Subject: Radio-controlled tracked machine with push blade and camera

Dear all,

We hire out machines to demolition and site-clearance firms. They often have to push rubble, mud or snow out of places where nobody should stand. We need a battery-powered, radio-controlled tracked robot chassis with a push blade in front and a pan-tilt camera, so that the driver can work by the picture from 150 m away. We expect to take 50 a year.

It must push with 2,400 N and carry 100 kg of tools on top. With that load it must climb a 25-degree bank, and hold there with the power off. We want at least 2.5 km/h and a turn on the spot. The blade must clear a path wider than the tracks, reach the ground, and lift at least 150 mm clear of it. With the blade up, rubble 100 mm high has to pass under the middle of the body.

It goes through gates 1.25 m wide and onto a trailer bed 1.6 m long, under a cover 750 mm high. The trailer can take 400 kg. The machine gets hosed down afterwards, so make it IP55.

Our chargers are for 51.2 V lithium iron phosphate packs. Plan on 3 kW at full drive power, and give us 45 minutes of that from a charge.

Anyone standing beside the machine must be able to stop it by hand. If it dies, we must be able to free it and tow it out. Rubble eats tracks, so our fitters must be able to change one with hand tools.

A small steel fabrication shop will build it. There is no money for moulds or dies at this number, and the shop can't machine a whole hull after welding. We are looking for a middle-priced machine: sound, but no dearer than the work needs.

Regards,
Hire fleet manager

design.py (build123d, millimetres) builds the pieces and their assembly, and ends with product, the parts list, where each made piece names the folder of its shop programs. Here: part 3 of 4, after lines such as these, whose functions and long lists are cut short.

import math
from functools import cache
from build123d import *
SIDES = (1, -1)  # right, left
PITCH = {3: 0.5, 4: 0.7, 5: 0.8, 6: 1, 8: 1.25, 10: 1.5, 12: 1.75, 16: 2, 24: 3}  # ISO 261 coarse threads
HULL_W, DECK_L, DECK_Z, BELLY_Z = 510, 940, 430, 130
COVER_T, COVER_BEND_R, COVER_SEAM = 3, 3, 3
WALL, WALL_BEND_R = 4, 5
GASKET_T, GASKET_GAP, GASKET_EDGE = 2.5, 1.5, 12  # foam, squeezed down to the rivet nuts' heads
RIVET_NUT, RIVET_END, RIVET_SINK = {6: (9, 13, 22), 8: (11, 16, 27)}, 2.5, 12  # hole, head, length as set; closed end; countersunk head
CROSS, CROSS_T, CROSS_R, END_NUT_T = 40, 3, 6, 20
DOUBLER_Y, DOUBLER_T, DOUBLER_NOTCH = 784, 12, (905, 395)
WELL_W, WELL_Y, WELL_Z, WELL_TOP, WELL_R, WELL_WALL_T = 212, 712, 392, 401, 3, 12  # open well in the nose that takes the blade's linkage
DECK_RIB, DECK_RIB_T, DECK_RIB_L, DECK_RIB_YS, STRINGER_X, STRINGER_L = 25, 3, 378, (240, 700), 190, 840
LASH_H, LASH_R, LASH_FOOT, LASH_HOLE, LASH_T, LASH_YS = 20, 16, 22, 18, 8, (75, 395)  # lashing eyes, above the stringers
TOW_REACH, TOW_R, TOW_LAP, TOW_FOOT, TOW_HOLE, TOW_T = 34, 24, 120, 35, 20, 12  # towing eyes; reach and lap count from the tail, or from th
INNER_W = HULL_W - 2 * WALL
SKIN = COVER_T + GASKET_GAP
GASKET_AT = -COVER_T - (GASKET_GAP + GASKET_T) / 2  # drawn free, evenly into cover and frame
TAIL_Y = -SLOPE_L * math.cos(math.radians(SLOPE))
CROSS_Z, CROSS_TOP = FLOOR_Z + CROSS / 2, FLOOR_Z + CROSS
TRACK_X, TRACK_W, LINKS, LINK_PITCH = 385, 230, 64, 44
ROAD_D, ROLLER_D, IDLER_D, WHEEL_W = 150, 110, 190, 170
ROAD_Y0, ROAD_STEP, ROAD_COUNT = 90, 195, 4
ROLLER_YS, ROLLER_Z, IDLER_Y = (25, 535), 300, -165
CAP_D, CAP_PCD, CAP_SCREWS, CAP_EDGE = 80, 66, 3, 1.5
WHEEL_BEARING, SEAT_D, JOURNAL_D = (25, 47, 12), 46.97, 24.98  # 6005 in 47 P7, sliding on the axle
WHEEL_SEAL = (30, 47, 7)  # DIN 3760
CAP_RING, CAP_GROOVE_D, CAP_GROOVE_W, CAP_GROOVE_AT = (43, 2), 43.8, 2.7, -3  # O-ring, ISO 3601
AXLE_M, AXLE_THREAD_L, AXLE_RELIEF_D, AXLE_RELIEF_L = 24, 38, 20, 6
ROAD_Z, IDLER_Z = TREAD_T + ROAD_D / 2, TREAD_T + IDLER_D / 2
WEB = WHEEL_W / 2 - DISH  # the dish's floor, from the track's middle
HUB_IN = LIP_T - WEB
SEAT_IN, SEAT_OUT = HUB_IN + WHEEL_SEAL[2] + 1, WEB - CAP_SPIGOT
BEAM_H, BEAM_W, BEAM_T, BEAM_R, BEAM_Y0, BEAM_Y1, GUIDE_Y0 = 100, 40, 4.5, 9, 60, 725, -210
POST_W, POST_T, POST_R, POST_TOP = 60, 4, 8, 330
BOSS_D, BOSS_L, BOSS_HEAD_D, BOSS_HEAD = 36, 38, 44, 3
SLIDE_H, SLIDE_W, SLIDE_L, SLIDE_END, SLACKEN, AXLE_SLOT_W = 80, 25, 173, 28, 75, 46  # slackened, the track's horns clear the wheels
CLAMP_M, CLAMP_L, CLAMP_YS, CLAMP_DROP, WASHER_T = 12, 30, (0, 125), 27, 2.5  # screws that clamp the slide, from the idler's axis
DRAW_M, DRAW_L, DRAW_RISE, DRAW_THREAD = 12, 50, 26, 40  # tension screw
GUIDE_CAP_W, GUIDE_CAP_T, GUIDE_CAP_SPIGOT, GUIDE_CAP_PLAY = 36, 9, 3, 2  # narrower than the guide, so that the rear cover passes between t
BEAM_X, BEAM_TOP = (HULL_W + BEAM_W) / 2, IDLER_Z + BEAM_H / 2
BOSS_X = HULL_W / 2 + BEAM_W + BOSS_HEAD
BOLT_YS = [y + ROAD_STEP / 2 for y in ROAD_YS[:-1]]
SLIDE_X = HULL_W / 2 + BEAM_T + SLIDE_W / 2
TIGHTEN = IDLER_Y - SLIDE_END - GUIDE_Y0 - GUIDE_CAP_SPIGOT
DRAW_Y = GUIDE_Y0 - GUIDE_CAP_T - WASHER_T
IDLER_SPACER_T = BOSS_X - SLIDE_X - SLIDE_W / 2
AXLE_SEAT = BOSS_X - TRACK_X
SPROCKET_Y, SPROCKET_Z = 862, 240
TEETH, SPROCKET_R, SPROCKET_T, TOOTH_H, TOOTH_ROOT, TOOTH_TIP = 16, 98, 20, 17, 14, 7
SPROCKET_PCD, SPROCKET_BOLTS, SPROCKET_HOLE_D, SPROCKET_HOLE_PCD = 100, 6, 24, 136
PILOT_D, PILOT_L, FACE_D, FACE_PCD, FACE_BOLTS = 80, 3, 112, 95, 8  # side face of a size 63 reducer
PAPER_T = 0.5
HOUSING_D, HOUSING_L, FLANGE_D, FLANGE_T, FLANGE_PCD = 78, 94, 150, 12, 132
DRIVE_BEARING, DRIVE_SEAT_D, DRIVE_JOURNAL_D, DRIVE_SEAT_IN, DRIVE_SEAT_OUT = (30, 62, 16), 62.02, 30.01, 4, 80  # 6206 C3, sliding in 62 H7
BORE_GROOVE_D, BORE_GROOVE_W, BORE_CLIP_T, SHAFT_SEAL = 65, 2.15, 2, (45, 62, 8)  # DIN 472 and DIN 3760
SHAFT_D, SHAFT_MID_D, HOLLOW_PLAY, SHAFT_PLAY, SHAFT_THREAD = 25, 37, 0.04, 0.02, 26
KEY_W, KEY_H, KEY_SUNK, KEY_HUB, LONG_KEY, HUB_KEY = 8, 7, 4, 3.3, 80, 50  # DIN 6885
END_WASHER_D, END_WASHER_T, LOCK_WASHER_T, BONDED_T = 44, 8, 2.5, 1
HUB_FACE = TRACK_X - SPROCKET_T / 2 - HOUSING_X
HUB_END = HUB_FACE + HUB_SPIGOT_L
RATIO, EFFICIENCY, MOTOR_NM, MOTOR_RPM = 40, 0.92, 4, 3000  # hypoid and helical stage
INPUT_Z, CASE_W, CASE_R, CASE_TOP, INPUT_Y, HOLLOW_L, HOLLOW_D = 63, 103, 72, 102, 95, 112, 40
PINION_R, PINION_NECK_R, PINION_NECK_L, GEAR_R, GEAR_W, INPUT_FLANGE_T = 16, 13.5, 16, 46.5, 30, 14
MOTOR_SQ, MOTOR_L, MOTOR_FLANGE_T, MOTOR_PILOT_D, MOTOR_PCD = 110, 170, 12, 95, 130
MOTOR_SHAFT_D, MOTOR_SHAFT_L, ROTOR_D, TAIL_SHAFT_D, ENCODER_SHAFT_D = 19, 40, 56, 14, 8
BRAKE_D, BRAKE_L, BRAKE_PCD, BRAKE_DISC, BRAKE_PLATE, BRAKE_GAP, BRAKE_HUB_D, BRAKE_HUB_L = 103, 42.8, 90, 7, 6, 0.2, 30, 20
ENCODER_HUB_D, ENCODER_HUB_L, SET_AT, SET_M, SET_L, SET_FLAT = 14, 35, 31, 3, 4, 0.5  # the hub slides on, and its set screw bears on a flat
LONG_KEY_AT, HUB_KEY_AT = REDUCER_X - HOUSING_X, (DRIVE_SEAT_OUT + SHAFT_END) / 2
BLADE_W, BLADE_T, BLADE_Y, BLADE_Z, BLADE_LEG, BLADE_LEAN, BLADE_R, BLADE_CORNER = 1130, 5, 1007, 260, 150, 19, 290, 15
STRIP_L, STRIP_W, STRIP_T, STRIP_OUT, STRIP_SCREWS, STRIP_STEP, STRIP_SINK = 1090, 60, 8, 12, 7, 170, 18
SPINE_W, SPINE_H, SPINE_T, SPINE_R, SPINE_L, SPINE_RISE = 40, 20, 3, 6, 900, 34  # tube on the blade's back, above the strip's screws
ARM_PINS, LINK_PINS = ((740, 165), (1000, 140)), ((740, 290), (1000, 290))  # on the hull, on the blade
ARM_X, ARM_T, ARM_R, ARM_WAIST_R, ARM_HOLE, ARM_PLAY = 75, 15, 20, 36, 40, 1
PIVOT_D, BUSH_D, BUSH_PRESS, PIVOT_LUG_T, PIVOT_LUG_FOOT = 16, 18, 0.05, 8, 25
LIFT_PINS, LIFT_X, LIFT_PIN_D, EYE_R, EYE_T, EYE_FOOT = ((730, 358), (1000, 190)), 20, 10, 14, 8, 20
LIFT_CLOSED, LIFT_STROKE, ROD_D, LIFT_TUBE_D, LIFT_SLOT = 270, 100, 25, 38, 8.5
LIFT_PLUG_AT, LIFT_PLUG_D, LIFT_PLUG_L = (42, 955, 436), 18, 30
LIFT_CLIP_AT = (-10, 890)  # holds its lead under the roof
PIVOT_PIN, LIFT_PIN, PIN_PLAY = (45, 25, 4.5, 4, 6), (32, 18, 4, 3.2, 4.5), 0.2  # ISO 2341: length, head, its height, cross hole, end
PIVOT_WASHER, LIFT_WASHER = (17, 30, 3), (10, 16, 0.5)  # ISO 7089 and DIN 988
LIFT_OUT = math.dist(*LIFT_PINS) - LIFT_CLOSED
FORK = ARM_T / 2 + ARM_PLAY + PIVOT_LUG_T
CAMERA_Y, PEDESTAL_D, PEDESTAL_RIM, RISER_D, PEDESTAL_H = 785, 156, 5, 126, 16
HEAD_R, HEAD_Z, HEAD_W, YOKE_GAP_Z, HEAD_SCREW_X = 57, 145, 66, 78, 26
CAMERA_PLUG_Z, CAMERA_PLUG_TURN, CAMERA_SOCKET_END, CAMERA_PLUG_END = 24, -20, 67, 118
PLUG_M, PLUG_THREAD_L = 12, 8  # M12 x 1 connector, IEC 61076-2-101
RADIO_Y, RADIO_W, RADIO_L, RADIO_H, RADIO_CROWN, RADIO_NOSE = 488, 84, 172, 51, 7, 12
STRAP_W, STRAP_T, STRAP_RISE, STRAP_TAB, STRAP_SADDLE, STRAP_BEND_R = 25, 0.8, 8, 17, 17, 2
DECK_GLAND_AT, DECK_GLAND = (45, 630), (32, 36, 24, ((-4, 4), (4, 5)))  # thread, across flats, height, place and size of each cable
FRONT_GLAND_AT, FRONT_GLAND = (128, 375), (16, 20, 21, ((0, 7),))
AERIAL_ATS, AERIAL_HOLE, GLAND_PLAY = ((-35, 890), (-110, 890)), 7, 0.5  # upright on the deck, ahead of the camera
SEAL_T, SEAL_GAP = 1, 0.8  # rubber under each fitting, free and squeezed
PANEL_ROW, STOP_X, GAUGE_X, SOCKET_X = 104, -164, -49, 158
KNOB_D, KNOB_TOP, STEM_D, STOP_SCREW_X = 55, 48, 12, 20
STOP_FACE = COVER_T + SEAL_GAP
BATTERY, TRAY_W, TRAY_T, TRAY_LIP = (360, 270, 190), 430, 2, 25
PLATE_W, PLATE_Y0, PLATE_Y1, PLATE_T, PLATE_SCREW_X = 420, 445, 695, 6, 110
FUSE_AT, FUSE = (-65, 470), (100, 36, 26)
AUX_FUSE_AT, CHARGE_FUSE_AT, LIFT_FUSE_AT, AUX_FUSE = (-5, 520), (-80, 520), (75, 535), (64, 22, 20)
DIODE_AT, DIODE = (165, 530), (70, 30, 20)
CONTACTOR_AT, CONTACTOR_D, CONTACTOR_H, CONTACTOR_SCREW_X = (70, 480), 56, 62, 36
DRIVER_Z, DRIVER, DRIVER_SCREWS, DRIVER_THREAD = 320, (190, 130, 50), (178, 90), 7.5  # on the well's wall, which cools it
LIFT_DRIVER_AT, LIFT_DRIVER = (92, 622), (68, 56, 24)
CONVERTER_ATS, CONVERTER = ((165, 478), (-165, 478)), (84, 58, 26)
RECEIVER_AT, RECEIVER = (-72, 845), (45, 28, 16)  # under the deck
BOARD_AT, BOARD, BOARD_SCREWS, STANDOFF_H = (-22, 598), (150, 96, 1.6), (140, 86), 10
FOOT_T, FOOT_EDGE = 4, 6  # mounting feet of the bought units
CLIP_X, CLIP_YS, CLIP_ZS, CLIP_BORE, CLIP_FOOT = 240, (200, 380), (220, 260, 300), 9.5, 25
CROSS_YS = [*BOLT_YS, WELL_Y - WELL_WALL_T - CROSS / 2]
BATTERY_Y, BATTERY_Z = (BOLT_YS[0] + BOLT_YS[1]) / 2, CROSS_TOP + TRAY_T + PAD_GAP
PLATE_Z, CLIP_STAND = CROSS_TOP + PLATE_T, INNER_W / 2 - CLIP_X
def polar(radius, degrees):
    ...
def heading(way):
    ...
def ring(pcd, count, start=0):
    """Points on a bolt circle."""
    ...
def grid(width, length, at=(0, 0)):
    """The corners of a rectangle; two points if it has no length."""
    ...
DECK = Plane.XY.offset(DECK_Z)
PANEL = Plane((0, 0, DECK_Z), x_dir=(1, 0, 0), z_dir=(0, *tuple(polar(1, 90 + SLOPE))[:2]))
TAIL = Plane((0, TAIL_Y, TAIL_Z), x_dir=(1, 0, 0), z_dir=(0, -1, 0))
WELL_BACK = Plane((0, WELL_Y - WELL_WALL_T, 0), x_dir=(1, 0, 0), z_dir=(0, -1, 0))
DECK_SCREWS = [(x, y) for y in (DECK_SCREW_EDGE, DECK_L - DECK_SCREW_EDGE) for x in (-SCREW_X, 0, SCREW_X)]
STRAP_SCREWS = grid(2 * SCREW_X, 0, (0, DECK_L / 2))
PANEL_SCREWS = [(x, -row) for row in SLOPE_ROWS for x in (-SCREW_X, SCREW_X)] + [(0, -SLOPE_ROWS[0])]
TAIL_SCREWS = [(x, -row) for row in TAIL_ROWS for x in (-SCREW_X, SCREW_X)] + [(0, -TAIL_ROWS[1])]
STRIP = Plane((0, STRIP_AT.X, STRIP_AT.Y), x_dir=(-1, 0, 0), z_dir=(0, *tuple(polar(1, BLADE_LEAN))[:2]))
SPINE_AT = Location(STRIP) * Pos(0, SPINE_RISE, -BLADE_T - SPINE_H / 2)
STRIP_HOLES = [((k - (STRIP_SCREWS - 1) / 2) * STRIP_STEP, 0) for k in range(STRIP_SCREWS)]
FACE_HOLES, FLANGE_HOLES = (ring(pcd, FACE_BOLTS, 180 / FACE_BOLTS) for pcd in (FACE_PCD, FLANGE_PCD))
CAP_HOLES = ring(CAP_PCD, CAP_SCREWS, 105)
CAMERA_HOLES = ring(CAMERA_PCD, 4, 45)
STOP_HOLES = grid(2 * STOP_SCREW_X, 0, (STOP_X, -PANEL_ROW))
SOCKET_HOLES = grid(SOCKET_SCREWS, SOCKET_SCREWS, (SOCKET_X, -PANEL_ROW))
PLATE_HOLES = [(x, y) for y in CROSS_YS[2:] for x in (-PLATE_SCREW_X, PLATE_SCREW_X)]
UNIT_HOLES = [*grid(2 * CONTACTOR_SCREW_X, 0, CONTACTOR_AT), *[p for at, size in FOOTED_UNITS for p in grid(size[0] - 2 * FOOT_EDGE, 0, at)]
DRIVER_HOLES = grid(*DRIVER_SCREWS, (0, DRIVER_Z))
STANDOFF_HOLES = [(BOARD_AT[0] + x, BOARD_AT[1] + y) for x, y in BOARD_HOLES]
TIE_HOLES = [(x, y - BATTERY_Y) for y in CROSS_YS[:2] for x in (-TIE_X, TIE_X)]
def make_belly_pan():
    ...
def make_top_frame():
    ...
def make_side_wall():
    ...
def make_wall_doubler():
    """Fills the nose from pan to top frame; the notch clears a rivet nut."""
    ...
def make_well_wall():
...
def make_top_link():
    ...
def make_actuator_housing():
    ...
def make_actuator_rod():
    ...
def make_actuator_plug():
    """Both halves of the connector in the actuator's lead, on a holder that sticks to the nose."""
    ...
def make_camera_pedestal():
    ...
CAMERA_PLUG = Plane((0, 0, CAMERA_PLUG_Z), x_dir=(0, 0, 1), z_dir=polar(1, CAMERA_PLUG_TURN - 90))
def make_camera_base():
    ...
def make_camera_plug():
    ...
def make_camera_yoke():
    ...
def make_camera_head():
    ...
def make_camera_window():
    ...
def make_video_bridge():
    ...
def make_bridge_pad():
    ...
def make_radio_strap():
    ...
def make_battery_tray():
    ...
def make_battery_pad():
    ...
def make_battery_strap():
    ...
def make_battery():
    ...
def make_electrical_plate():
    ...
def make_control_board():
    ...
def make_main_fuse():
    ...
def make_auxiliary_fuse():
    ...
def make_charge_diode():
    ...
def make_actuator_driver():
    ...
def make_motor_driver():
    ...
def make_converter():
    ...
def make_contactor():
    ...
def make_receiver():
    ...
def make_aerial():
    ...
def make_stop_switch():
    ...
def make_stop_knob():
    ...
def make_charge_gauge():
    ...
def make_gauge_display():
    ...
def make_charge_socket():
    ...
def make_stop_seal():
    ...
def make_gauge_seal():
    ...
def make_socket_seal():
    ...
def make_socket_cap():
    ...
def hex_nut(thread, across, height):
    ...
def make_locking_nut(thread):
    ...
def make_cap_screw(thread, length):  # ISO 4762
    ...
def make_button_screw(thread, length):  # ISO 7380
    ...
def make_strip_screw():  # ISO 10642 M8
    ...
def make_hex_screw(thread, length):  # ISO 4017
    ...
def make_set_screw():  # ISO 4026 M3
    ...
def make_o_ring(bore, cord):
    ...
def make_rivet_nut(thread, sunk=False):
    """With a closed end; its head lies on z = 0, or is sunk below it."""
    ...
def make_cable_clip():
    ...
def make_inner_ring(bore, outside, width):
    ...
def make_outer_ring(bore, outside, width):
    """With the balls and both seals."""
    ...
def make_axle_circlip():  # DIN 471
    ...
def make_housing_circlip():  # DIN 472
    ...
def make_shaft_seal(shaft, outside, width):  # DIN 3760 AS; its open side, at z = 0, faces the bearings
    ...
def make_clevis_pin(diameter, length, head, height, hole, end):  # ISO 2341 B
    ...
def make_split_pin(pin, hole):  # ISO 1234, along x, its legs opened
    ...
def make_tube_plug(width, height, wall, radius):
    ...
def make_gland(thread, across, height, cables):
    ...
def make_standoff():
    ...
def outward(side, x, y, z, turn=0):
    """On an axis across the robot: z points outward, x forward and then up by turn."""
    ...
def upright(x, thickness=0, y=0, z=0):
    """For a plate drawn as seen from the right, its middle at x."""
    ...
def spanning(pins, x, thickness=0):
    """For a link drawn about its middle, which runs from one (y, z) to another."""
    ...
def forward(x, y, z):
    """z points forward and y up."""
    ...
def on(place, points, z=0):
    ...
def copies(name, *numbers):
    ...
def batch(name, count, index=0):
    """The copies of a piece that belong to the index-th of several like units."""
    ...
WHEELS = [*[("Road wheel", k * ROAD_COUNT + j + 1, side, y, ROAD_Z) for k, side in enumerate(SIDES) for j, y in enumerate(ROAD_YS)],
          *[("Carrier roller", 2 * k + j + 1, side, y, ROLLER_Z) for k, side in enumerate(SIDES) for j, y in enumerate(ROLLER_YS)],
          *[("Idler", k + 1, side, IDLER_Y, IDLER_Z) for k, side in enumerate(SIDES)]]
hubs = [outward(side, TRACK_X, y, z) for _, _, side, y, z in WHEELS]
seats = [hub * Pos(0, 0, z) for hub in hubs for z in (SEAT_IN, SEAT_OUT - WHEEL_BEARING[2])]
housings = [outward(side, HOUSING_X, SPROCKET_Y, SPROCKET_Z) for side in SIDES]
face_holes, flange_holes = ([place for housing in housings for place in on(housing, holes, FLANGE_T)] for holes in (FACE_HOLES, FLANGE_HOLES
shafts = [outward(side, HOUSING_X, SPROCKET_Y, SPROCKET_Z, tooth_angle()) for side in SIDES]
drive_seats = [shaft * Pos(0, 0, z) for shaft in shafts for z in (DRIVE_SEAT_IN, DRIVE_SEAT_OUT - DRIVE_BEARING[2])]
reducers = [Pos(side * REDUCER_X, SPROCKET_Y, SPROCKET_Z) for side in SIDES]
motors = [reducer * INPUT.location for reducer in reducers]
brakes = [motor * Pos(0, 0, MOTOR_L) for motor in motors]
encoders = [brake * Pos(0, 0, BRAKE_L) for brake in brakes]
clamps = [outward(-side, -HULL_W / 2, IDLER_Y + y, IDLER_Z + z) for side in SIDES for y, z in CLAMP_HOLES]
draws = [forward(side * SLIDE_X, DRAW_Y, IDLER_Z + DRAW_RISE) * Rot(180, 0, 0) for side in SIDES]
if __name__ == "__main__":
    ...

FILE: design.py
    fork_xs = [side * ARM_X + way * (FORK - PIVOT_LUG_T / 2) for side in SIDES for way in SIDES]
    pivots = [outward(-side, FORK - ARM_X, y, z) for y, z in (*ARM_PINS, *LINK_PINS) for side in SIDES]
    LIFT_TURN = heading(Vector(LIFT_PINS[0]) - Vector(LIFT_PINS[1])) - 90
    lift = Pos(LIFT_X, *LIFT_PINS[0]) * Rot(LIFT_TURN, 0, 0)
    lift_pins = [outward(side, side * LIFT_X + ROD_D / 2, y, z, LIFT_TURN) for side, (y, z) in zip(SIDES, LIFT_PINS)]
    camera = Pos(0, CAMERA_Y, DECK_Z + PEDESTAL_H)
    stop, gauge, socket = [Location(PANEL) * Pos(x, -PANEL_ROW, z) for x, z in ((STOP_X, 0), (GAUGE_X, SEAL_GAP), (SOCKET_X, SEAL_GAP))]
    rear_screws = on(PANEL, PANEL_SCREWS) + on(TAIL, TAIL_SCREWS)
    aerials = on(DECK, AERIAL_ATS, SEAL_GAP)
    front_gland, deck_gland = forward(FRONT_GLAND_AT[0], DECK_L + SEAL_GAP, FRONT_GLAND_AT[1]), Pos(*DECK_GLAND_AT, DECK_Z + SEAL_GAP)
    plate, tray, flip = Pos(0, 0, PLATE_Z), Pos(0, BATTERY_Y, CROSS_TOP), Rot(180, 0, 0)
    roof_clip = Pos(*LIFT_CLIP_AT, WELL_Z) * flip * Rot(0, 0, 90)
    BOARD_Z = PLATE_Z + STANDOFF_H

    def each(places, piece):
        return [place * piece for place in places]

    def moved(places, z):
        return [place * Pos(0, 0, z) for place in places]

    assembly = Compound(children=[
        Location() * make_belly_pan(),  # Belly pan-1
        *each([upright(side * (HULL_W - WALL) / 2, WALL) for side in SIDES], make_side_wall()),  # Side wall
        Location() * make_top_frame(),  # Top frame-1
        *each([upright(side * (INNER_W - DOUBLER_T) / 2, DOUBLER_T) for side in SIDES], make_wall_doubler()),  # Wall doubler
        Location(WELL_BACK.offset(-WELL_WALL_T)) * make_well_wall(),  # Well wall-1
        *each([upright(side * (WELL_W + WALL) / 2, WALL) for side in SIDES], make_well_cheek()),  # Well cheek
        Location() * make_well_roof(),  # Well roof-1
        *each([Pos(0, y, CROSS_Z) for y in CROSS_YS[:2]], make_rear_cross_member()),  # Rear cross member
        *each([Pos(0, y, CROSS_Z) for y in CROSS_YS[2:]], make_front_cross_member()),  # Front cross member
        *each([outward(side, INNER_W / 2 - END_NUT_T, y, CROSS_Z) for side in SIDES for y in BOLT_YS], make_end_nut()),  # End nut
        *each([upright(x, PIVOT_LUG_T) for x in fork_xs], make_pivot_lug()),  # Pivot lug
        upright(LIFT_X, EYE_T) * make_actuator_lug(),  # Actuator lug-1
        *each([Pos(0, y, BELLY_Z - TOW_T) * Rot(0, 0, turn) for y, turn in ((WELL_Y, 90), (TAIL_Y, -90))], make_towing_eye()),  # Towing eye
        *each(on(DECK, DECK_SCREWS + STRAP_SCREWS, -SKIN), make_rivet_nut(8)),  # Deck rivet nut
        *each(moved(rear_screws, -SKIN), make_rivet_nut(6)),  # Rear rivet nut
        *each(on(tray, TIE_HOLES) + on(plate, PLATE_HOLES, -PLATE_T), make_rivet_nut(6, sunk=True)),  # Floor rivet nut
        Location(DECK.offset(GASKET_AT)) * make_deck_gasket(),  # Deck gasket-1
        Location(PANEL.offset(GASKET_AT)) * make_panel_gasket(),  # Panel gasket-1
        Location(TAIL.offset(GASKET_AT)) * make_tail_gasket(),  # Tail gasket-1
        Location(DECK.offset(-COVER_T)) * make_deck_cover(),  # Deck cover-1
        *each([Pos(0, y, DECK_Z - COVER_T) * flip for y in DECK_RIB_YS], make_deck_rib()),  # Deck rib
        *each([Pos(side * STRINGER_X, DECK_L / 2, DECK_Z - COVER_T) * Rot(0, 0, side * 90) * flip for side in SIDES], make_deck_stringer()),  # Deck stringer
        *each([upright(side * (STRINGER_X + DECK_RIB_T / 2), LASH_T, y, DECK_Z) for side in SIDES for y in LASH_YS], make_lashing_eye()),  # Lashing eye
        Location() * make_rear_cover(),  # Rear cover-1
        *each(on(DECK, DECK_SCREWS) + on(DECK, STRAP_SCREWS, STRAP_T + 1.5), make_cap_screw(8, 25)),  # Deck screw
        *each(on(DECK, STRAP_SCREWS, STRAP_T), plain_ring(8.4, 30, 1.5)),  # Strap washer
        *each(rear_screws, make_button_screw(6, 20)),  # Rear screw

        *each([upright(side * BEAM_X, 0, 0, IDLER_Z) for side in SIDES], make_side_beam()),  # Side beam
        upright(BEAM_X, 0, 0, IDLER_Z) * make_idler_guide(),  # Idler guide-1
        upright(-BEAM_X, 0, 0, IDLER_Z) * make_left_idler_guide(),  # Left idler guide-1
        *each([outward(side, BEAM_X, y, BEAM_TOP, 90) for side in SIDES for y in ROLLER_YS], make_roller_post()),  # Roller post
        *each(moved(hubs[:-2], AXLE_SEAT), make_axle_boss()),  # Axle boss
        *each([outward(side, BOSS_X, y, CROSS_Z) for side in SIDES for y in BOLT_YS], make_bolt_sleeve()),  # Bolt sleeve
        *each([outward(side, BOSS_X, y, CROSS_Z) for side in SIDES for y in BOLT_YS], make_cap_screw(12, 65)),  # Beam screw
        *each([forward(side * BEAM_X, BEAM_Y1, IDLER_Z) * Rot(0, 0, 90) for side in SIDES], make_tube_plug(BEAM_H, BEAM_W, BEAM_T, BEAM_R)),  # Beam plug
        *each([Pos(side * BEAM_X, y, POST_TOP) * Rot(0, 0, 90) for side in SIDES for y in ROLLER_YS], make_tube_plug(POST_W, BEAM_W, POST_T, POST_R)),  # Post plug
        *each([forward(side * BEAM_X, GUIDE_Y0 - GUIDE_CAP_T, IDLER_Z) * Rot(0, 0, 90) for side in SIDES], make_guide_cap()),  # Guide cap
        *each([upright(side * SLIDE_X, 0, IDLER_Y, IDLER_Z) for side in SIDES], make_idler_slide()),  # Idler slide
        *each(moved(hubs[-2:], AXLE_SEAT - IDLER_SPACER_T), make_idler_spacer()),  # Idler spacer
        *each(draws, make_hex_screw(DRAW_M, DRAW_L)),  # Tension screw
        *each(moved(clamps, WASHER_T), make_hex_screw(CLAMP_M, CLAMP_L)),  # Clamp screw
        *each(clamps + moved(draws, -WASHER_T), plain_ring(13, 24, WASHER_T)),  # Tensioner washer

        *each(hubs, make_stub_axle()),  # Stub axle
        *each(hubs[:2 * ROAD_COUNT], make_road_wheel()),  # Road wheel
        *each(hubs[2 * ROAD_COUNT:-2], make_carrier_roller()),  # Carrier roller
        *each(hubs[-2:], make_idler()),  # Idler
        *each(hubs, make_wheel_hub()),  # Wheel hub
        *each([hub * Pos(0, 0, HUB_IN + WHEEL_SEAL[2]) * flip for hub in hubs], make_shaft_seal(*WHEEL_SEAL)),  # Wheel seal
        *each(seats, make_inner_ring(*WHEEL_BEARING)),  # Wheel bearing inner ring
        *each(seats, make_outer_ring(*WHEEL_BEARING)),  # Wheel bearing outer ring
        *each(moved(hubs, SEAT_IN + WHEEL_BEARING[2]), make_bearing_spacer()),  # Bearing spacer
        *each(moved(hubs, SEAT_OUT), make_axle_circlip()),  # Axle circlip
        *each(moved(hubs, WEB), make_hub_cap()),  # Hub cap
        *each(moved(hubs, WEB + CAP_GROOVE_AT), make_o_ring(*CAP_RING)),  # Cap ring
        *each([place for hub in hubs for place in on(hub, CAP_HOLES, WHEEL_W / 2)], make_button_screw(6, 35)),  # Cap screw
        *each([upright(side * TRACK_X) for side in SIDES], make_track()),  # Track

        *each(moved(housings, -PAPER_T), make_housing_gasket()),  # Housing gasket
        *each(housings, make_shaft_housing()),  # Shaft housing
        *each(face_holes + flange_holes, plain_ring(8.7, 13, BONDED_T)),  # Housing washer
        *each(moved(face_holes, BONDED_T), make_cap_screw(8, 45)),  # Housing screw
        *each(moved(flange_holes, BONDED_T), make_cap_screw(8, 30)),  # Flange screw
        *each(drive_seats, make_inner_ring(*DRIVE_BEARING)),  # Drive bearing inner ring
        *each(drive_seats, make_outer_ring(*DRIVE_BEARING)),  # Drive bearing outer ring
        *each([housing * Pos(0, 0, z) for housing in housings for z in (DRIVE_SEAT_IN - BORE_CLIP_T, DRIVE_SEAT_OUT)], make_housing_circlip()),  # Housing circlip
        *each(moved(housings, HOUSING_L - SHAFT_SEAL[2] - 1), make_shaft_seal(*SHAFT_SEAL)),  # Shaft seal
        *each(shafts, make_drive_shaft()),  # Drive shaft
        *each(shafts, key_seat(SHAFT_D, LONG_KEY_AT, LONG_KEY)),  # Reducer key
        *each(shafts, key_seat(DRIVE_BEARING[0], HUB_KEY_AT, HUB_KEY)),  # Hub key
        *each(shafts, make_sprocket_hub()),  # Sprocket hub
        *each(moved(shafts, HUB_END), make_end_washer()),  # End washer
        *each(moved(shafts, HUB_FACE), make_sprocket()),  # Sprocket
        *each([place for shaft in shafts for place in on(shaft, ring(SPROCKET_PCD, SPROCKET_BOLTS), HUB_FACE + SPROCKET_T)], make_cap_screw(10, 30)),  # Sprocket screw
        *each(moved(shafts, HUB_END + END_WASHER_T), plain_ring(10.7, 16.6, LOCK_WASHER_T)),  # Lock washer
        *each(moved(shafts, HUB_END + END_WASHER_T + LOCK_WASHER_T), make_cap_screw(10, 30)),  # End screw
        *each(reducers, make_reducer_case()),  # Reducer case
        *each(moved(shafts, LONG_KEY_AT), make_reducer_wheel()),  # Reducer wheel
        *each(motors, make_reducer_pinion()),  # Reducer pinion
        *each(motors, make_motor_stator()),  # Motor stator
        *each(motors, make_motor_rotor()),  # Motor rotor
        *each([place for motor in motors for place in on(motor, MOTOR_HOLES, MOTOR_FLANGE_T)], make_cap_screw(8, 25)),  # Motor screw
        *each(brakes, make_brake_body()),  # Brake body
        *each(brakes, make_brake_disc()),  # Brake disc
        *each([place for brake in brakes for place in on(brake, BRAKE_HOLES, BRAKE_L)], make_cap_screw(5, 50)),  # Brake screw
        *each(encoders, make_encoder_case()),  # Encoder case
        *each(encoders, make_encoder_disc()),  # Encoder disc
        *each([place for encoder in encoders for place in on(encoder, ENCODER_HOLES, 2)], make_cap_screw(3, 8)),  # Encoder screw
        *each(moved([encoder * ENCODER_SET.location for encoder in encoders], ENCODER_SHAFT_D / 2 - SET_FLAT + SET_L), make_set_screw()),  # Encoder set screw

        Location() * make_blade(),  # Blade-1
        Location(STRIP) * make_wear_strip(),  # Wear strip-1
        *each(on(STRIP, STRIP_HOLES, STRIP_T - 0.05), make_strip_screw()),  # Strip screw
        *each(on(Location(STRIP) * flip, STRIP_HOLES, BLADE_T), make_locking_nut(8)),  # Strip nut
        SPINE_AT * make_blade_tube(),  # Blade tube-1
        *each([SPINE_AT * Rot(0, side * 90, 0) * Pos(0, 0, SPINE_L / 2) for side in SIDES], make_tube_plug(SPINE_H, SPINE_W, SPINE_T, SPINE_R)),  # Blade plug

        *each([upright(x, PIVOT_LUG_T) for x in fork_xs], make_blade_rib()),  # Blade rib
        upright(LIFT_X, EYE_T) * make_lift_rib(),  # Lift rib-1
        *each([spanning(ARM_PINS, side * ARM_X, ARM_T) for side in SIDES], make_push_arm()),  # Push arm
        Pos(spanning(ARM_PINS, 0).position) * make_torque_tube(),  # Torque tube-1
        *each([spanning(LINK_PINS, side * ARM_X, ARM_T) for side in SIDES], make_top_link()),  # Top link
        *each(moved(pivots, -FORK - ARM_T / 2), plain_ring(PIVOT_D + 0.05, BUSH_D + BUSH_PRESS, ARM_T, 0.3)),  # Pivot bush
        *each(pivots, make_clevis_pin(PIVOT_D, *PIVOT_PIN)),  # Pivot pin
        *each(moved(pivots, -2 * FORK - PIVOT_WASHER[2]), plain_ring(*PIVOT_WASHER)),  # Pivot washer
        *each(moved(pivots, PIVOT_PIN[4] - PIVOT_PIN[0]), make_split_pin(PIVOT_D, PIVOT_PIN[3])),  # Pivot split pin
        lift * make_actuator_housing(),  # Actuator housing-1
        lift * Pos(0, 0, -LIFT_OUT) * make_actuator_rod(),  # Actuator rod-1
        Pos(LIFT_PLUG_AT) * make_actuator_plug(),  # Actuator plug-1
        *each(lift_pins, make_clevis_pin(LIFT_PIN_D, *LIFT_PIN)),  # Actuator pin
        *each(moved(lift_pins, -ROD_D - LIFT_WASHER[2]), plain_ring(*LIFT_WASHER)),  # Actuator washer
        *each(moved(lift_pins, LIFT_PIN[4] - LIFT_PIN[0]), make_split_pin(LIFT_PIN_D, LIFT_PIN[3])),  # Actuator split pin

        Pos(0, CAMERA_Y, DECK_Z) * make_camera_pedestal(),  # Camera pedestal-1
        camera * make_camera_base(),  # Camera base-1
        camera * CAMERA_PLUG.location * make_camera_plug(),  # Camera plug-1
        camera * make_camera_yoke(),  # Camera yoke-1
        camera * Pos(0, 0, HEAD_Z) * make_camera_head(),  # Camera head-1
        camera * Pos(0, 0, HEAD_Z) * make_camera_window(),  # Camera window-1
        *each(on(camera * flip, CAMERA_HOLES, PEDESTAL_H + COVER_T), plain_ring(5.7, 10, BONDED_T)),  # Camera washer
        *each(on(camera * flip, CAMERA_HOLES, PEDESTAL_H + COVER_T + BONDED_T), make_cap_screw(5, 30)),  # Camera screw
        Pos(0, RADIO_Y, DECK_Z) * make_bridge_pad(),  # Bridge pad-1
        Pos(0, RADIO_Y, DECK_Z) * make_video_bridge(),  # Video bridge-1
        Pos(0, DECK_L / 2, DECK_Z) * make_radio_strap(),  # Radio strap-1
        deck_gland * make_gland(*DECK_GLAND),  # Deck gland-1
        deck_gland * Pos(0, 0, -SEAL_GAP) * plain_ring(DECK_GLAND[0], DECK_GLAND[1] + 2, SEAL_T),  # Deck gland seal-1
        deck_gland * Pos(0, 0, -SEAL_GAP - COVER_T - 5) * hex_nut(DECK_GLAND[0], 40, 5),  # Deck gland nut-1
        front_gland * make_gland(*FRONT_GLAND),  # Front gland-1
        front_gland * Pos(0, 0, -SEAL_GAP) * plain_ring(FRONT_GLAND[0], FRONT_GLAND[1] + 1, SEAL_T),  # Front gland seal-1
        front_gland * Pos(0, 0, -SEAL_GAP - WALL - 5) * hex_nut(FRONT_GLAND[0], 22, 5),  # Front gland nut-1
        *each(aerials, make_aerial()),  # Aerial
        *each(moved(aerials, -SEAL_GAP), plain_ring(6.35, 10, SEAL_T)),  # Aerial seal
        *each(moved(aerials, -SEAL_GAP - COVER_T - 3), hex_nut(6.35, 10, 3)),  # Aerial nut

        stop * make_stop_switch(),  # Stop switch-1
        stop * Pos(0, 0, -COVER_T - SEAL_T) * make_stop_seal(),  # Stop seal-1
        stop * make_stop_knob(),  # Stop knob-1
        *each(on(PANEL, STOP_HOLES), make_button_screw(5, 12)),  # Stop screw
        gauge * make_charge_gauge(),  # Charge gauge-1
        gauge * Pos(0, 0, -SEAL_GAP) * make_gauge_seal(),  # Gauge seal-1
        gauge * make_gauge_display(),  # Gauge display-1
        socket * make_charge_socket(),  # Charge socket-1
        socket * Pos(0, 0, -SEAL_GAP) * make_socket_seal(),  # Socket seal-1
        socket * make_socket_cap(),  # Socket cap-1
        *each(on(PANEL, SOCKET_HOLES, SEAL_GAP + FOOT_T), make_button_screw(4, 14)),  # Socket screw
        *each([place * flip for place in on(PANEL, SOCKET_HOLES, -COVER_T)], make_locking_nut(4)),  # Socket nut

        tray * make_battery_tray(),  # Battery tray-1
        *each([Pos(0, y, CROSS_TOP + TRAY_T) for y in BOLT_YS[:2]], make_battery_pad()),  # Battery pad
        Pos(0, BATTERY_Y, BATTERY_Z) * make_battery(),  # Battery-1
        *each([Pos(0, y, CROSS_TOP + TRAY_T) for y in BOLT_YS[:2]], make_battery_strap()),  # Battery strap
        Pos(0, 0, CROSS_TOP) * make_electrical_plate(),  # Electrical plate-1
        *each(on(tray, TIE_HOLES, 2 * TRAY_T) + on(plate, PLATE_HOLES), make_cap_screw(6, 20)),  # Tray screw
        plate * Pos(FUSE_AT) * make_main_fuse(),  # Main fuse-1
        plate * Pos(AUX_FUSE_AT) * make_auxiliary_fuse(),  # Auxiliary fuse-1
        plate * Pos(CHARGE_FUSE_AT) * make_auxiliary_fuse(),  # Charge fuse-1
        plate * Pos(LIFT_FUSE_AT) * make_auxiliary_fuse(),  # Actuator fuse-1
        plate * Pos(DIODE_AT) * make_charge_diode(),  # Charge diode-1
        plate * Pos(LIFT_DRIVER_AT) * make_actuator_driver(),  # Actuator driver-1
        plate * Pos(CONTACTOR_AT) * make_contactor(),  # Contactor-1
        Location(WELL_BACK) * Pos(0, DRIVER_Z) * make_motor_driver(),  # Motor driver-1
        plate * Pos(CONVERTER_ATS[0]) * make_converter(),  # Converter 24 V-1
        plate * Pos(CONVERTER_ATS[1]) * make_converter(),  # Converter 12 V-1
        Pos(*RECEIVER_AT, DECK_Z - COVER_T) * flip * make_receiver(),  # Receiver-1
        *each(on(plate, UNIT_HOLES, FOOT_T) + on(WELL_BACK, DRIVER_HOLES, FOOT_T), make_cap_screw(4, 10)),  # Unit screw
        *each(on(plate, STANDOFF_HOLES), make_standoff()),  # Standoff
        Pos(*BOARD_AT, BOARD_Z) * make_control_board(),  # Control board-1
        *each(on(plate, STANDOFF_HOLES, STANDOFF_H + BOARD[2]), make_cap_screw(3, 6)),  # Board screw
        *each([outward(-side, -INNER_W / 2, y, z) for side, zs in ((1, CLIP_ZS[:2]), (-1, CLIP_ZS)) for z in zs for y in CLIP_YS] + [roof_clip], make_cable_clip()),  # Cable clip
    ])

    def made(name, material, finish, **more):
        return {name: {"folder": name.lower().replace(" ", "_"), "material": material, "finish": finish, **more}}

    def bought(name, sold_as, material=None, finish=None, grams=None, **more):
        known = {"material": material, "finish": finish, "grams": grams}
        return {name: {"bought": sold_as, **{key: value for key, value in known.items() if value}, **more}}

    def tapped(thread, points, start, end, pitch=None, male=False, plane=Plane.XY):
        return [{"male": male, "d": thread, "pitch": pitch or PITCH[thread], "from": list(plane.from_local_coords((x, y, start))),
                 "to": list(plane.from_local_coords((x, y, end)))} for x, y in points]

    def nut_thread(thread, top):  # it begins under the bulb that a rivet nut forms behind the sheet; bulb and plain mouth are left out
        return tapped(thread, AXIS, top, top + RIVET_END - RIVET_NUT[thread][2])

    def at(place, x=0, y=0, z=0):
        return list((place * Pos(x, y, z)).position)

    STEEL, BLACK, ZINC, AXIS = "mild steel S235", "#17181a paint", "zinc steel", [(0, 0)]
    NAMES, EPDM = ("right", "left"), ("rubber EPDM", "black rubber")
    REDUCER = "helical-hypoid gearbox KM063B, 40:1, 180 N m, 360 N m peak, hollow output 25, input 19"
    MOTOR = "brushless motor 48 V 1.2 kW 3000 rpm 4 N m, flange 110, Hall sensors, thermistor, keyed shaft"
    BRAKE = "spring-applied brake 8 N m, 24 V, bore 14, 103 x 42.8, with release screws"
    ENCODER = "hollow-shaft incremental encoder 1024 pulses, 5 V, bore 8"
    ACTUATOR = "electric linear actuator 24 V 4 A, 6000 N, 5 mm/s, stroke 100, end switches, IP65"
    CAMERA = "pan-tilt network camera 12 V 15 W, IP66, stepper worm drives and slip ring"
    STOP = "emergency stop battery disconnect switch 80 V 250 A, push-pull mushroom, 1 NC auxiliary 24 V 5 A, with panel gasket"
    GAUGE = "battery charge gauge 48 V, snap-in, with panel gasket"
    SOCKET = "flanged charging socket 4 poles 60 V 30 A, touch-proof female contacts, with gasket and spring lid, IP55"
    BEARING, SEALED_6005 = "deep groove ball bearing 6206-2RS C3, 30 x 62 x 16", "deep groove ball bearing 6005-2RS C3, 25 x 47 x 12"
    pieces = {
        **made("Belly pan", STEEL, BLACK), **made("Side wall", STEEL, BLACK), **made("Top frame", STEEL, BLACK), **made("Wall doubler", STEEL, BLACK),
        **made("Rear cross member", STEEL, BLACK), **made("Front cross member", STEEL, BLACK),
        **made("Well wall", STEEL, BLACK), **made("Well cheek", STEEL, BLACK), **made("Well roof", STEEL, BLACK),
        **made("End nut", STEEL, BLACK), **made("Pivot lug", STEEL, BLACK), **made("Actuator lug", STEEL, BLACK), **made("Towing eye", STEEL, BLACK),
        **made("Deck gasket", "foam", "black foam"), **made("Panel gasket", "foam", "black foam"), **made("Tail gasket", "foam", "black foam"),
        **made("Deck cover", STEEL, BLACK), **made("Deck rib", STEEL, BLACK), **made("Deck stringer", STEEL, BLACK), **made("Lashing eye", STEEL, BLACK), **made("Rear cover", STEEL, BLACK),
        **made("Side beam", STEEL, BLACK), **made("Idler guide", STEEL, BLACK), **made("Left idler guide", STEEL, BLACK),
        **made("Roller post", STEEL, BLACK), **made("Bolt sleeve", STEEL, BLACK),
        **made("Axle boss", STEEL, BLACK, threads=tapped(AXLE_M, AXIS, 0, -BOSS_HEAD - BOSS_L)),
        **made("Idler slide", STEEL, ZINC, threads=tapped(AXLE_M, AXIS, SLIDE_W / 2, -SLIDE_W / 2)),
        **made("Guide cap", STEEL, BLACK), **made("Idler spacer", STEEL, ZINC),
        **made("Stub axle", "alloy steel 42CrMo4", ZINC, threads=tapped(AXLE_M, AXIS, AXLE_SEAT - AXLE_THREAD_L, AXLE_SEAT - AXLE_RELIEF_L, male=True)),
        **made("Road wheel", "PA6", "#1b1b1d plastic"), **made("Carrier roller", "PA6", "#1b1b1d plastic"), **made("Idler", "PA6", "#1b1b1d plastic"),
        **made("Wheel hub", "aluminium 6061-T6", "aluminium"), **made("Bearing spacer", STEEL, "blackened steel"), **made("Hub cap", "aluminium 6061-T6", "#242426 paint"),
        **made("Housing gasket", "card", "grey card"), **made("Shaft housing", "steel C45", BLACK), **made("Drive shaft", "alloy steel 42CrMo4", "blackened steel"),
        **made("Sprocket hub", "steel C45", BLACK), **made("End washer", STEEL, ZINC), **made("Sprocket", "wear steel 450 HB", BLACK),
        **made("Blade", STEEL, BLACK), **made("Blade tube", STEEL, BLACK), **made("Wear strip", "wear steel 450 HB", BLACK),
        **made("Blade rib", STEEL, BLACK), **made("Lift rib", STEEL, BLACK),
        **made("Push arm", STEEL, BLACK), **made("Torque tube", STEEL, BLACK), **made("Top link", STEEL, BLACK),
        **made("Camera pedestal", "aluminium 6061-T6", "#242426 paint"), **made("Radio strap", "steel DC01", BLACK, flexible=True), **made("Bridge pad", "foam", "black foam"),
        **made("Battery tray", STEEL, ZINC), **made("Battery strap", STEEL, ZINC), **made("Battery pad", "foam", "black foam"),
        **made("Electrical plate", "aluminium 5052-H32", "aluminium"), **made("Control board", "FR4", "green plastic"),

        **bought("Track", "endless rubber track 230 x 44 x 64, steel bars and cords", "rubber", "#45423d rubber", 28000),
        **bought("Reducer case", REDUCER, "aluminium", "#3f6fa8 paint", 3900,
                 threads=[*tapped(8, MOTOR_HOLES, 0, -INPUT_FLANGE_T, plane=INPUT),
                          *[t for face in (Plane.YZ, Plane.ZY) for t in tapped(8, FACE_HOLES, CASE_W / 2, CASE_W / 2 - 18, plane=face)]]),
        **bought("Reducer wheel", REDUCER, "hardened steel", "steel", 1600), **bought("Reducer pinion", REDUCER, "hardened steel", "steel", 700),
        **bought("Motor stator", MOTOR, "steel", "black paint", 5400, threads=tapped(5, BRAKE_HOLES, MOTOR_L, MOTOR_L - 12)),
        **bought("Motor rotor", MOTOR, "steel", "steel", 2100),
        **bought("Brake body", BRAKE, STEEL, ZINC, 1356, threads=tapped(3, ENCODER_HOLES, BRAKE_L, BRAKE_L - 8)),
        **bought("Brake disc", BRAKE, "steel hub, aluminium disc with linings", "black paint", 144),
        **bought("Encoder case", ENCODER, "aluminium", "black paint", 70),
        **bought("Encoder disc", ENCODER, "stainless steel", "steel", 15, threads=tapped(SET_M, AXIS, ENCODER_HUB_D / 2, ENCODER_SHAFT_D / 2, plane=ENCODER_SET)),
        **bought("Actuator housing", ACTUATOR, "aluminium", "#2a2b2d paint", 1350), **bought("Actuator rod", ACTUATOR, "stainless steel", "chrome", 480),
        **bought("Actuator plug", "in-line connector 2 poles 10 A, IP67, in a self-adhesive holder", "PA6", "#d9d2bd plastic", 15),
        **bought("Camera base", CAMERA, "aluminium", "#b9b5ac paint", 600,
                 threads=tapped(5, CAMERA_HOLES, 0, 14) + tapped(PLUG_M, AXIS, CAMERA_SOCKET_END, CAMERA_SOCKET_END - PLUG_THREAD_L - 2, 1, plane=CAMERA_PLUG)),
        **bought("Camera yoke", CAMERA, "aluminium", "#b9b5ac paint", 650), **bought("Camera head", CAMERA, "aluminium", "#b9b5ac paint", 550),
        **bought("Camera window", CAMERA, "glass", "#10141c plastic", 8),
        **bought("Camera plug", "M12 network plug, D-coded, IP67", "PA6", "black plastic", 20,
                 threads=tapped(PLUG_M, AXIS, CAMERA_SOCKET_END, CAMERA_SOCKET_END - PLUG_THREAD_L, 1, True)),
        **bought("Video bridge", "outdoor wireless bridge 5.8 GHz, 12 V 6 W, IP65", "ASA", "#f1efe8 plastic", 260),
        **bought("Stop switch", STOP, "PA6-GF30", "black plastic", 420, threads=tapped(5, grid(2 * STOP_SCREW_X, 0), -STOP_FACE, -STOP_FACE - 12)),
        **bought("Stop knob", STOP, "PA6", "#e0392d plastic", 50),
        **bought("Charge gauge", GAUGE, "ABS", "black plastic", 18), **bought("Gauge display", GAUGE, "PC", "#1f9d55 plastic", 2),
        **bought("Charge socket", SOCKET, "PA6", "#2c2c2e plastic", 90), **bought("Socket cap", SOCKET, "PA6", "#2c2c2e plastic", 20),
        **bought("Battery", "LiFePO4 battery pack 51.2 V 50 Ah with protection board (BMS) 100 A, 200 A peak, and thermistors", "steel", "#2456a6 paint", 26000),
        **bought("Main fuse", "fuse 100 A 80 V in a covered bolt-down holder", "PA6-GF30", "#b3261e plastic", 130),
        **bought("Auxiliary fuse", "blade fuse 15 A 80 V in a covered holder", "PA6-GF30", "black plastic", 30),
        **bought("Charge fuse", "blade fuse 30 A 80 V in a covered holder", "PA6-GF30", "black plastic", 30),
        **bought("Actuator fuse", "blade fuse 7.5 A 80 V in a covered holder", "PA6-GF30", "black plastic", 30),
        **bought("Charge diode", "ideal diode module 80 V 50 A, potted", "aluminium", "black paint", 70),
        **bought("Actuator driver", "brushed motor driver 48 V in, 24 V out, soft start, current limit set to 5 A, two 5 V inputs", "aluminium", "black paint", 130),
        **bought("Contactor", "sealed DC contactor 200 A, coil 24 V 4 W", "PA6-GF30", "#d8d8d2 plastic", 430),
        **bought("Motor driver", "dual brushless motor driver 48 V, 2 x 50 A, 80 A peak, RS485, precharge input, overvoltage and motor temperature cut-outs", "aluminium", "black paint", 1300),
        **bought("Converter 24 V", "DC-DC converter 48 V to 24 V 10 A, potted", "aluminium", "aluminium", 300),
        **bought("Converter 12 V", "DC-DC converter 48 V to 12 V 5 A, potted", "aluminium", "aluminium", 280),
        **bought("Receiver", "radio receiver 2.4 GHz, 9 channels, SBUS, 5 V", "ABS", "black plastic", 14),
        **bought("Aerial", "stub aerial 2.4 GHz, SMA bulkhead", "TPE", "black plastic", 9, threads=tapped(6.35, AXIS, 0, -11, 0.7, True)),
        **bought("Aerial nut", "panel nut 1/4-36 for SMA", "brass", "brass", 1, threads=tapped(6.35, AXIS, 0, 3, 0.7)),
        **bought("Deck gland", "cable gland M32 x 1.5, two-hole insert, IP68", "PA6", "black plastic", 28, threads=tapped(32, AXIS, 0, -10, 1.5, True)),
        **bought("Deck gland nut", "gland locknut M32 x 1.5", "PA6", "black plastic", 5, threads=tapped(32, AXIS, 0, 5, 1.5)),
        **bought("Front gland", "cable gland M16 x 1.5, IP68", "PA6", "black plastic", 7, threads=tapped(16, AXIS, 0, -10, 1.5, True)),
        **bought("Front gland nut", "gland locknut M16 x 1.5", "PA6", "black plastic", 2, threads=tapped(16, AXIS, 0, 5, 1.5)),

        **bought("Wheel bearing inner ring", SEALED_6005, "bearing steel", "steel", 28), **bought("Wheel bearing outer ring", SEALED_6005, "bearing steel", "steel", 52),
        **bought("Wheel seal", "rotary shaft seal 30 x 47 x 7, type AS, nbr", "rubber", "black rubber", 15.8), **bought("Cap ring", "ORING 43x2"),
        **bought("Drive bearing inner ring", BEARING, "bearing steel", "steel", 70), **bought("Drive bearing outer ring", BEARING, "bearing steel", "steel", 130),
        **bought("Axle circlip", "shaft circlip DIN 471 25 x 1.2, groove 23.9 x 1.3", "spring steel", "blackened steel", 1.8, flexible=True),
        **bought("Housing circlip", "bore circlip DIN 472 62 x 2, groove 65 x 2.15", "spring steel", "blackened steel", 12, flexible=True),
        **bought("Shaft seal", "rotary shaft seal 45 x 62 x 8, type AS, nbr", "rubber", "black rubber", 25),
        **bought("Reducer key", "parallel key 8 x 7 x 80, DIN 6885 form A", "steel C45", "steel", 34),
        **bought("Hub key", "parallel key 8 x 7 x 50, DIN 6885 form A", "steel C45", "steel", 21),
        **bought("Pivot bush", "wrapped composite bush 16 x 18 x 15", "mild steel strip with sintered bronze and PTFE lining", "steel", 6),
        **bought("Pivot pin", "clevis pin ISO2341 B 16 x 45, 4 mm cross hole, zinc-plated", "free-cutting steel", ZINC, 87),
        **bought("Actuator pin", "clevis pin 10 x 32, ISO 2341 B, zinc-plated", "free-cutting steel", ZINC, 27),
        **bought("Actuator washer", "shim washer DIN 988 10 x 16 x 0.5", "stainless steel", "steel", 0.5),
        **bought("Pivot split pin", "split pin 4 x 25, ISO 1234", "mild steel", ZINC, 2.9, set=True),
        **bought("Actuator split pin", "split pin 3.2 x 20, ISO 1234", "mild steel", ZINC, 1.4, set=True),
        **bought("Beam plug", "tube end plug for tube 100 x 40", "polyethylene", "black plastic", 24),
        **bought("Blade plug", "tube end plug for tube 40 x 20", "polyethylene", "black plastic", 5),
        **bought("Post plug", "tube end plug for tube 60 x 40", "polyethylene", "black plastic", 14),
        **bought("Deck rivet nut", "steel rivet nut M8 x 27 as set, flat head with seal, closed end, for 4 mm sheet", ZINC, ZINC, 13, threads=nut_thread(8, GASKET_GAP)),
        **bought("Rear rivet nut", "steel rivet nut M6 x 22 as set, flat head with seal, closed end, for 4 mm sheet", ZINC, ZINC, 7.5, threads=nut_thread(6, GASKET_GAP)),
        **bought("Floor rivet nut", "steel rivet nut M6 x 22 as set, countersunk, closed end, for 3 mm sheet", ZINC, ZINC, 7, threads=nut_thread(6, 0)),
        **bought("Camera washer", "bonded seal 5.7 x 10 x 1, steel ring with nbr lip", "mild steel", ZINC, 0.4),
        **bought("Housing washer", "bonded seal 8.7 x 13 x 1, steel ring with nbr lip", "mild steel", ZINC, 0.5),
        **bought("Lock washer", "wedge-locking washer pair 10.7 x 16.6 x 2.5", "hardened steel", ZINC, 2.3),
        **bought("Stop seal", STOP, *EPDM, 3.5), **bought("Gauge seal", GAUGE, *EPDM, 0.5), **bought("Socket seal", SOCKET, *EPDM, 3),
        **bought("Deck gland seal", "flat sealing ring 32 x 38 x 1, EPDM", *EPDM, 0.4), **bought("Front gland seal", "flat sealing ring 16 x 21 x 1, EPDM", *EPDM, 0.2),
        **bought("Aerial seal", "flat sealing ring 6.35 x 10 x 1, EPDM", *EPDM, 0.1),
        **bought("Cable clip", "self-adhesive cable clip 25 x 25, for cables to 9 mm", "PA6", "black plastic", 2),
        **bought("Strap washer", "large or penny washer M8, 30 x 1.5, zinc steel", "mild steel", ZINC, 7.7),
        **bought("Standoff", "hexagon standoff M3 x 10, male-female, brass", "brass", "brass", 2,
                 threads=tapped(3, AXIS, 0, -6, male=True) + tapped(3, AXIS, STANDOFF_H, STANDOFF_H - 7)),
        **bought("Pivot washer", "ISO7089 M16", finish=ZINC), **bought("Tensioner washer", "ISO7089 M12", finish=ZINC),
        **bought("Tension screw", "ISO4017 M12x50", finish=ZINC), **bought("Clamp screw", "ISO4017 M12x30", finish=ZINC), **bought("Flange screw", "ISO4762 M8x30", finish=ZINC),
        **bought("Deck screw", "ISO4762 M8x25", finish="#55565a paint"), **bought("Rear screw", "ISO7380 M6x20", finish=ZINC),
        **bought("Beam screw", "ISO4762 M12x65", finish=ZINC), **bought("Cap screw", "ISO7380 M6x35", finish=ZINC), **bought("Housing screw", "ISO4762 M8x45", finish=ZINC),
        **bought("Sprocket screw", "ISO4762 M10x30", finish=ZINC), **bought("End screw", "ISO4762 M10x30", finish=ZINC),
        **bought("Strip screw", "ISO10642 M8x25", finish=ZINC), **bought("Strip nut", "ISO7040 M8", finish=ZINC),
        **bought("Socket screw", "ISO7380 M4x14", finish=ZINC), **bought("Socket nut", "ISO10511 M4", finish=ZINC), **bought("Stop screw", "ISO7380 M5x12", finish="blackened steel"),
        **bought("Motor screw", "ISO4762 M8x25"), **bought("Brake screw", "ISO4762 M5x50"), **bought("Encoder screw", "ISO4762 M3x8"), **bought("Camera screw", "ISO4762 M5x30"),
        **bought("Tray screw", "ISO4762 M6x20"), **bought("Unit screw", "ISO4762 M4x10"), **bought("Board screw", "ISO4762 M3x6"), **bought("Encoder set screw", "ISO4026 M3x4")}

    bodies, joints, couples, stops, drives, joins = {"hull": ["Belly pan-1"]}, [], [], [], [], []

    def joint(name, kind, on_body, parts, point, axis, **more):
        bodies[name] = parts
        joints.append({"name": name, "type": kind, "on": on_body, "moves": name, "at": list(point), "axis": list(axis), **more})

    def join(kind, first, *others):
        joins.extend([first, other, kind] for other in others)

    def put(parts, way=None, travel=None, **more):
        return {"put": [parts] if isinstance(parts, str) else parts, **({"from": list(way), "travel": travel} if way else {}), **more}

    def group(name, *steps):
        return {"group": name, "steps": list(steps)}

    ABOVE, BELOW, AHEAD, BEHIND, ROLLING = (0, 0, 1), (0, 0, -1), (0, 1, 0), (0, -1, 0), (-1, 0, 0)
    SPROCKET_NM = MOTOR_NM * RATIO * EFFICIENCY

    # Stub axles and the screws of track frames, drives, camera and electrics are set with medium threadlocker, which no join lists

    # Hull: MIG fillet welds, continuous and watertight, ground flush outside
    crosses = batch("Rear cross member", 2) + batch("Front cross member", 2)
    join("weld", "Belly pan-1", *batch("Towing eye", 2), *batch("Side wall", 2), *batch("Wall doubler", 2), *crosses, "Well wall-1", *batch("Well cheek", 2), "Well roof-1", "Top frame-1")
    join("weld", "Well wall-1", *batch("Pivot lug", 4), "Actuator lug-1", *batch("Well cheek", 2), "Well roof-1", crosses[3])
    join("weld", "Well roof-1", *batch("Well cheek", 2), "Top frame-1")
    join("weld", "Top frame-1", *batch("Wall doubler", 2))
    join("crimp", "Top frame-1", *batch("Deck rivet nut", 8), *batch("Rear rivet nut", 10))
    for j, cross in enumerate(crosses):
        join("crimp", cross, *batch("Floor rivet nut", 2, j))
    join("weld", "Deck cover-1", *batch("Deck rib", 2), *batch("Deck stringer", 2), *batch("Lashing eye", 4))
    join("glue", "Top frame-1", "Deck gasket-1", "Panel gasket-1", "Tail gasket-1")
    order = [*[group(f"cross member {j}", put(crosses[j - 1]), put(f"End nut-{j}", (1, 0, 0), 25), put(f"End nut-{j + 3}", (-1, 0, 0), 25)) for j in (1, 2, 3)],
             *[group(f"{name} wall", put(f"Side wall-{k + 1}"), put(f"Wall doubler-{k + 1}", (-SIDES[k], 0, 0), 20)) for k, name in enumerate(NAMES)],
             group("well wall", put("Well wall-1"), put([*batch("Pivot lug", 4), "Actuator lug-1"], AHEAD, 30)),
             put("Belly pan-1"), put(batch("Towing eye", 2), BELOW, 30), put("@well wall", ABOVE, 320), put(batch("Well cheek", 2), ABOVE, 320), put("Well roof-1", ABOVE, 40),
             put([*[f"@cross member {j}" for j in (1, 2, 3)], crosses[3]], ABOVE, 320),
             put("@right wall", (1, 0, 0), 30), put("@left wall", (-1, 0, 0), 30), put("Top frame-1", ABOVE, 320),
             put(batch("Deck rivet nut", 8), ABOVE, 30), put(batch("Rear rivet nut", 5), PANEL.z_dir, 30), put(batch("Rear rivet nut", 5, 1), BEHIND, 30),
             put(batch("Floor rivet nut", 8), ABOVE, 300)]

    for k, (side, name) in enumerate(zip(SIDES, NAMES)):
        n, out, inward = k + 1, (side, 0, 0), (-side, 0, 0)
        join("weld", f"Side wall-{n}", f"Wall doubler-{n}", "Top frame-1", *crosses)
        for j in (1, 2, 3):
            join("weld", crosses[j - 1], f"End nut-{3 * k + j}")

        # Track frame and tensioner
        posts, road_bosses, post_bosses = batch("Roller post", 2, k), batch("Axle boss", 4, k), batch("Axle boss", 2, 4 + k)
        beam, guide = f"Side beam-{n}", ("Idler guide-1", "Left idler guide-1")[k]
        join("weld", guide, posts[0])
        join("weld", beam, guide, posts[1], *road_bosses, *batch("Bolt sleeve", 3, k))
        join("press", beam, f"Beam plug-{n}")  # tube plugs hold by oversize ribs, and are drawn plain
        for post, boss, plug in zip(posts, post_bosses, batch("Post plug", 2, k)):
            join("weld", post, boss)
            join("press", post, plug)
        slide, turns, engaged = f"{name} idler slide", 360 / PITCH[DRAW_M], DRAW_Y + DRAW_L - IDLER_Y + SLIDE_END
        clamp_screws, clamp_washers, draw_washer = batch("Clamp screw", 2, k), batch("Tensioner washer", 2, k), f"Tensioner washer-{4 + n}"
        # Two screws under the belly clamp the slide to its guide; they are slackened for each setting, and here stay drawn up
        joint(slide, "slide", "hull", [f"Idler slide-{n}", f"Idler spacer-{n}", *clamp_screws, *clamp_washers], (side * SLIDE_X, IDLER_Y, IDLER_Z), AHEAD,
              range=[-TIGHTEN, SLACKEN])
        # To change the track, tension screw and cap come off, and the slide is pushed right in
        joint(f"{name} tension screw", "screw", slide, [f"Tension screw-{n}"], at(draws[k]), AHEAD,
              pitch=PITCH[DRAW_M], range=[-(engaged + 1) * turns, TIGHTEN * turns], comes_out=True)
        stops += [{"joint": slide, "at": -TIGHTEN, "between": [f"Idler slide-{n}", f"Guide cap-{n}"]},
                  {"joint": slide, "at": SLACKEN, "between": [f"Idler spacer-{n}", guide]}]
        frame = [put(beam), put(guide, BEHIND, 20), put(posts, ABOVE, 20), put(road_bosses + post_bosses + batch("Bolt sleeve", 3, k), out, 50),
                 put(f"Beam plug-{n}", AHEAD, 20), put(batch("Post plug", 2, k), ABOVE, 20),
                 put(f"Idler slide-{n}", BEHIND, 220), put(clamp_washers, inward, 10), put(clamp_screws, inward, 40),
                 put(f"Guide cap-{n}", BEHIND, 20), put(draw_washer, BEHIND, 10), put(f"Tension screw-{n}", BEHIND, 60), put(f"Idler spacer-{n}", out, 20)]

        # Final drive
        sprocket, rotor = f"{name} sprocket", f"{name} motor"
        inner, outer = batch("Drive bearing inner ring", 2, k), batch("Drive bearing outer ring", 2, k)
        turning = [f"{part}-{n}" for part in ("Sprocket", "Sprocket hub", "Drive shaft", "Reducer key", "Hub key", "End washer", "Lock washer", "End screw", "Reducer wheel")]
        joint(sprocket, "hinge", "hull", [*turning, *batch("Sprocket screw", SPROCKET_BOLTS, k), *inner], (side * TRACK_X, SPROCKET_Y, SPROCKET_Z), ROLLING)
        joint(rotor, "hinge", "hull", [f"{part}-{n}" for part in ("Motor rotor", "Reducer pinion", "Brake disc", "Encoder disc", "Encoder set screw")], at(motors[k]), AHEAD)
        couples.append({"follows": rotor, "drive": sprocket, "ratio": RATIO, "between": [f"Reducer pinion-{n}", f"Reducer wheel-{n}"], "unit": True})
        drives.append({"joint": sprocket, "by": [f"Motor stator-{n}", f"Motor rotor-{n}"], "rated": SPROCKET_NM, "peak": 2 * SPROCKET_NM, "speed": 6 * MOTOR_RPM / RATIO, "brake": True})
        join("press", f"Drive shaft-{n}", *inner)
        join("press", f"Shaft housing-{n}", f"Shaft seal-{n}")

        # Wheels
        mine = [(index, *wheel) for index, wheel in enumerate(WHEELS) if wheel[2] == side]
        for index, kind, number, _, y, z in mine:
            i, wheel, body = index + 1, f"{kind}-{number}", f"{kind.lower()} {number}"
            rings_in, rings_out = batch("Wheel bearing inner ring", 2, index), batch("Wheel bearing outer ring", 2, index)
            hub_parts = hub, seal, cap, cap_ring = [f"{part}-{i}" for part in ("Wheel hub", "Wheel seal", "Hub cap", "Cap ring")]
            if kind == "Idler":
                bodies[slide] += [f"Stub axle-{i}", f"Bearing spacer-{i}", f"Axle circlip-{i}", *rings_in]
            joint(body, "hinge", slide if kind == "Idler" else "hull", [wheel, *hub_parts, *rings_out, *batch("Cap screw", CAP_SCREWS, index)], (side * TRACK_X, y, z), ROLLING)
            couples.append({"follows": body, "drive": sprocket, "between": [wheel, f"Sprocket-{n}"], "belt": f"Track-{n}"})
            join("press", hub, wheel, seal, *rings_out)
            order += [group(body, put(wheel), put(hub, out, 160), put([rings_in[0], rings_out[0]], inward, 50), put(seal, inward, 40)),
                      group(f"cap {i}", put(cap), put(cap_ring, inward, 10))]
        fitted = lambda part: [f"{part}-{index + 1}" for index, *_ in mine]
        frame += [put(fitted("Stub axle"), out, 50), put([f"@{kind.lower()} {number}" for _, kind, number, *_ in mine], out, 160), put(fitted("Bearing spacer"), out, 150),
                  *[put([f"Wheel bearing {which} ring-{2 * index + 2}" for which in ("inner", "outer")], out, 50) for index, *_ in mine],
                  put(fitted("Axle circlip"), out, 40), put([f"@cap {index + 1}" for index, *_ in mine], out, 40),
                  put([s for index, *_ in mine for s in batch("Cap screw", CAP_SCREWS, index)], out, 40)]
        order += [
            group(f"{name} track frame", *frame), put(f"@{name} track frame", out, 60), put(batch("Beam screw", 3, k), out, 240),
            group(f"{name} drive", put([f"Reducer case-{n}", f"Reducer wheel-{n}", f"Reducer pinion-{n}"]), put([f"Motor stator-{n}", f"Motor rotor-{n}"], BEHIND, 60),
                  put(batch("Motor screw", 4, k), BEHIND, 200), put([f"Brake body-{n}", f"Brake disc-{n}"], BEHIND, 80), put(batch("Brake screw", 3, k), BEHIND, 60),
                  put([f"Encoder case-{n}", f"Encoder disc-{n}"], BEHIND, 50), put(batch("Encoder screw", 2, k), BEHIND, 30),
                  put(f"Encoder set screw-{n}", ABOVE, 20)),
            group(f"{name} housing", put(f"Shaft housing-{n}"), put(f"Housing circlip-{2 * n - 1}", inward, 40), put(f"Housing gasket-{n}", inward, 30)),
            put(f"@{name} housing", out, 40), put(batch("Housing washer", FACE_BOLTS, 2 + k), out, 110), put(batch("Flange screw", FACE_BOLTS, k), out, 130),
            put(f"@{name} drive", path=[[-side * 19, 0, 0], [0, -50, 20], [0, 0, 300]]),
            put(batch("Housing washer", FACE_BOLTS, k), out, 110), put(batch("Housing screw", FACE_BOLTS, k), out, 140),
            group(f"{name} shaft", put(f"Drive shaft-{n}"), put([inner[0], outer[0]], inward, 150), put([inner[1], outer[1]], out, 90),
                  put([f"Reducer key-{n}", f"Hub key-{n}"], (0, *tuple(polar(1, tooth_angle()))[:2]), 20)),
            put(f"@{name} shaft", out, 230), put(f"Housing circlip-{2 * n}", out, 70), put(f"Shaft seal-{n}", out, 70),
            put(f"Sprocket hub-{n}", out, 70), put(f"End washer-{n}", out, 20), put(f"Lock washer-{n}", out, 20), put(f"End screw-{n}", out, 40),
            put(f"Sprocket-{n}", out, 50), put(batch("Sprocket screw", SPROCKET_BOLTS, k), out, 40)]

    # Blade
    ribs, arms, links = [*batch("Blade rib", 4), "Lift rib-1"], batch("Push arm", 2), batch("Top link", 2)
    bushes = [copies("Pivot bush", first, first + 2) for first in (1, 2, 5, 6)]
    join("weld", "Blade-1", "Blade tube-1", *ribs)
    join("weld", "Blade tube-1", *ribs)
    join("weld", "Torque tube-1", *arms)
    join("press", "Blade tube-1", *batch("Blade plug", 2))
    for bar, pair in zip(arms + links, bushes):
        join("press", bar, *pair)
    joint("push frame", "hinge", "hull", [*arms, "Torque tube-1", *batch("Pivot bush", 4)], (0, *ARM_PINS[0]), ROLLING)
    joint("blade", "hinge", "push frame", ["Blade-1", "Blade tube-1", "Wear strip-1", *ribs, *batch("Blade plug", 2), *batch("Strip screw", STRIP_SCREWS), *batch("Strip nut", STRIP_SCREWS),
                                           *[copy for part in ("Pivot pin", "Pivot washer", "Pivot split pin") for copy in copies(part, 3, 4, 7, 8)]], (0, *ARM_PINS[1]), ROLLING)
    loops = [{"between": ["blade lift", "blade"], "at": [LIFT_X, *LIFT_PINS[1]], "axis": [1, 0, 0]}]
    for side, name, link, pair in zip(SIDES, NAMES, links, bushes[2:]):
        joint(f"{name} top link", "hinge", "hull", [link, *pair], (side * ARM_X, *LINK_PINS[0]), ROLLING)
        loops.append({"between": [f"{name} top link", "blade"], "at": [side * ARM_X, *LINK_PINS[1]], "axis": [1, 0, 0]})
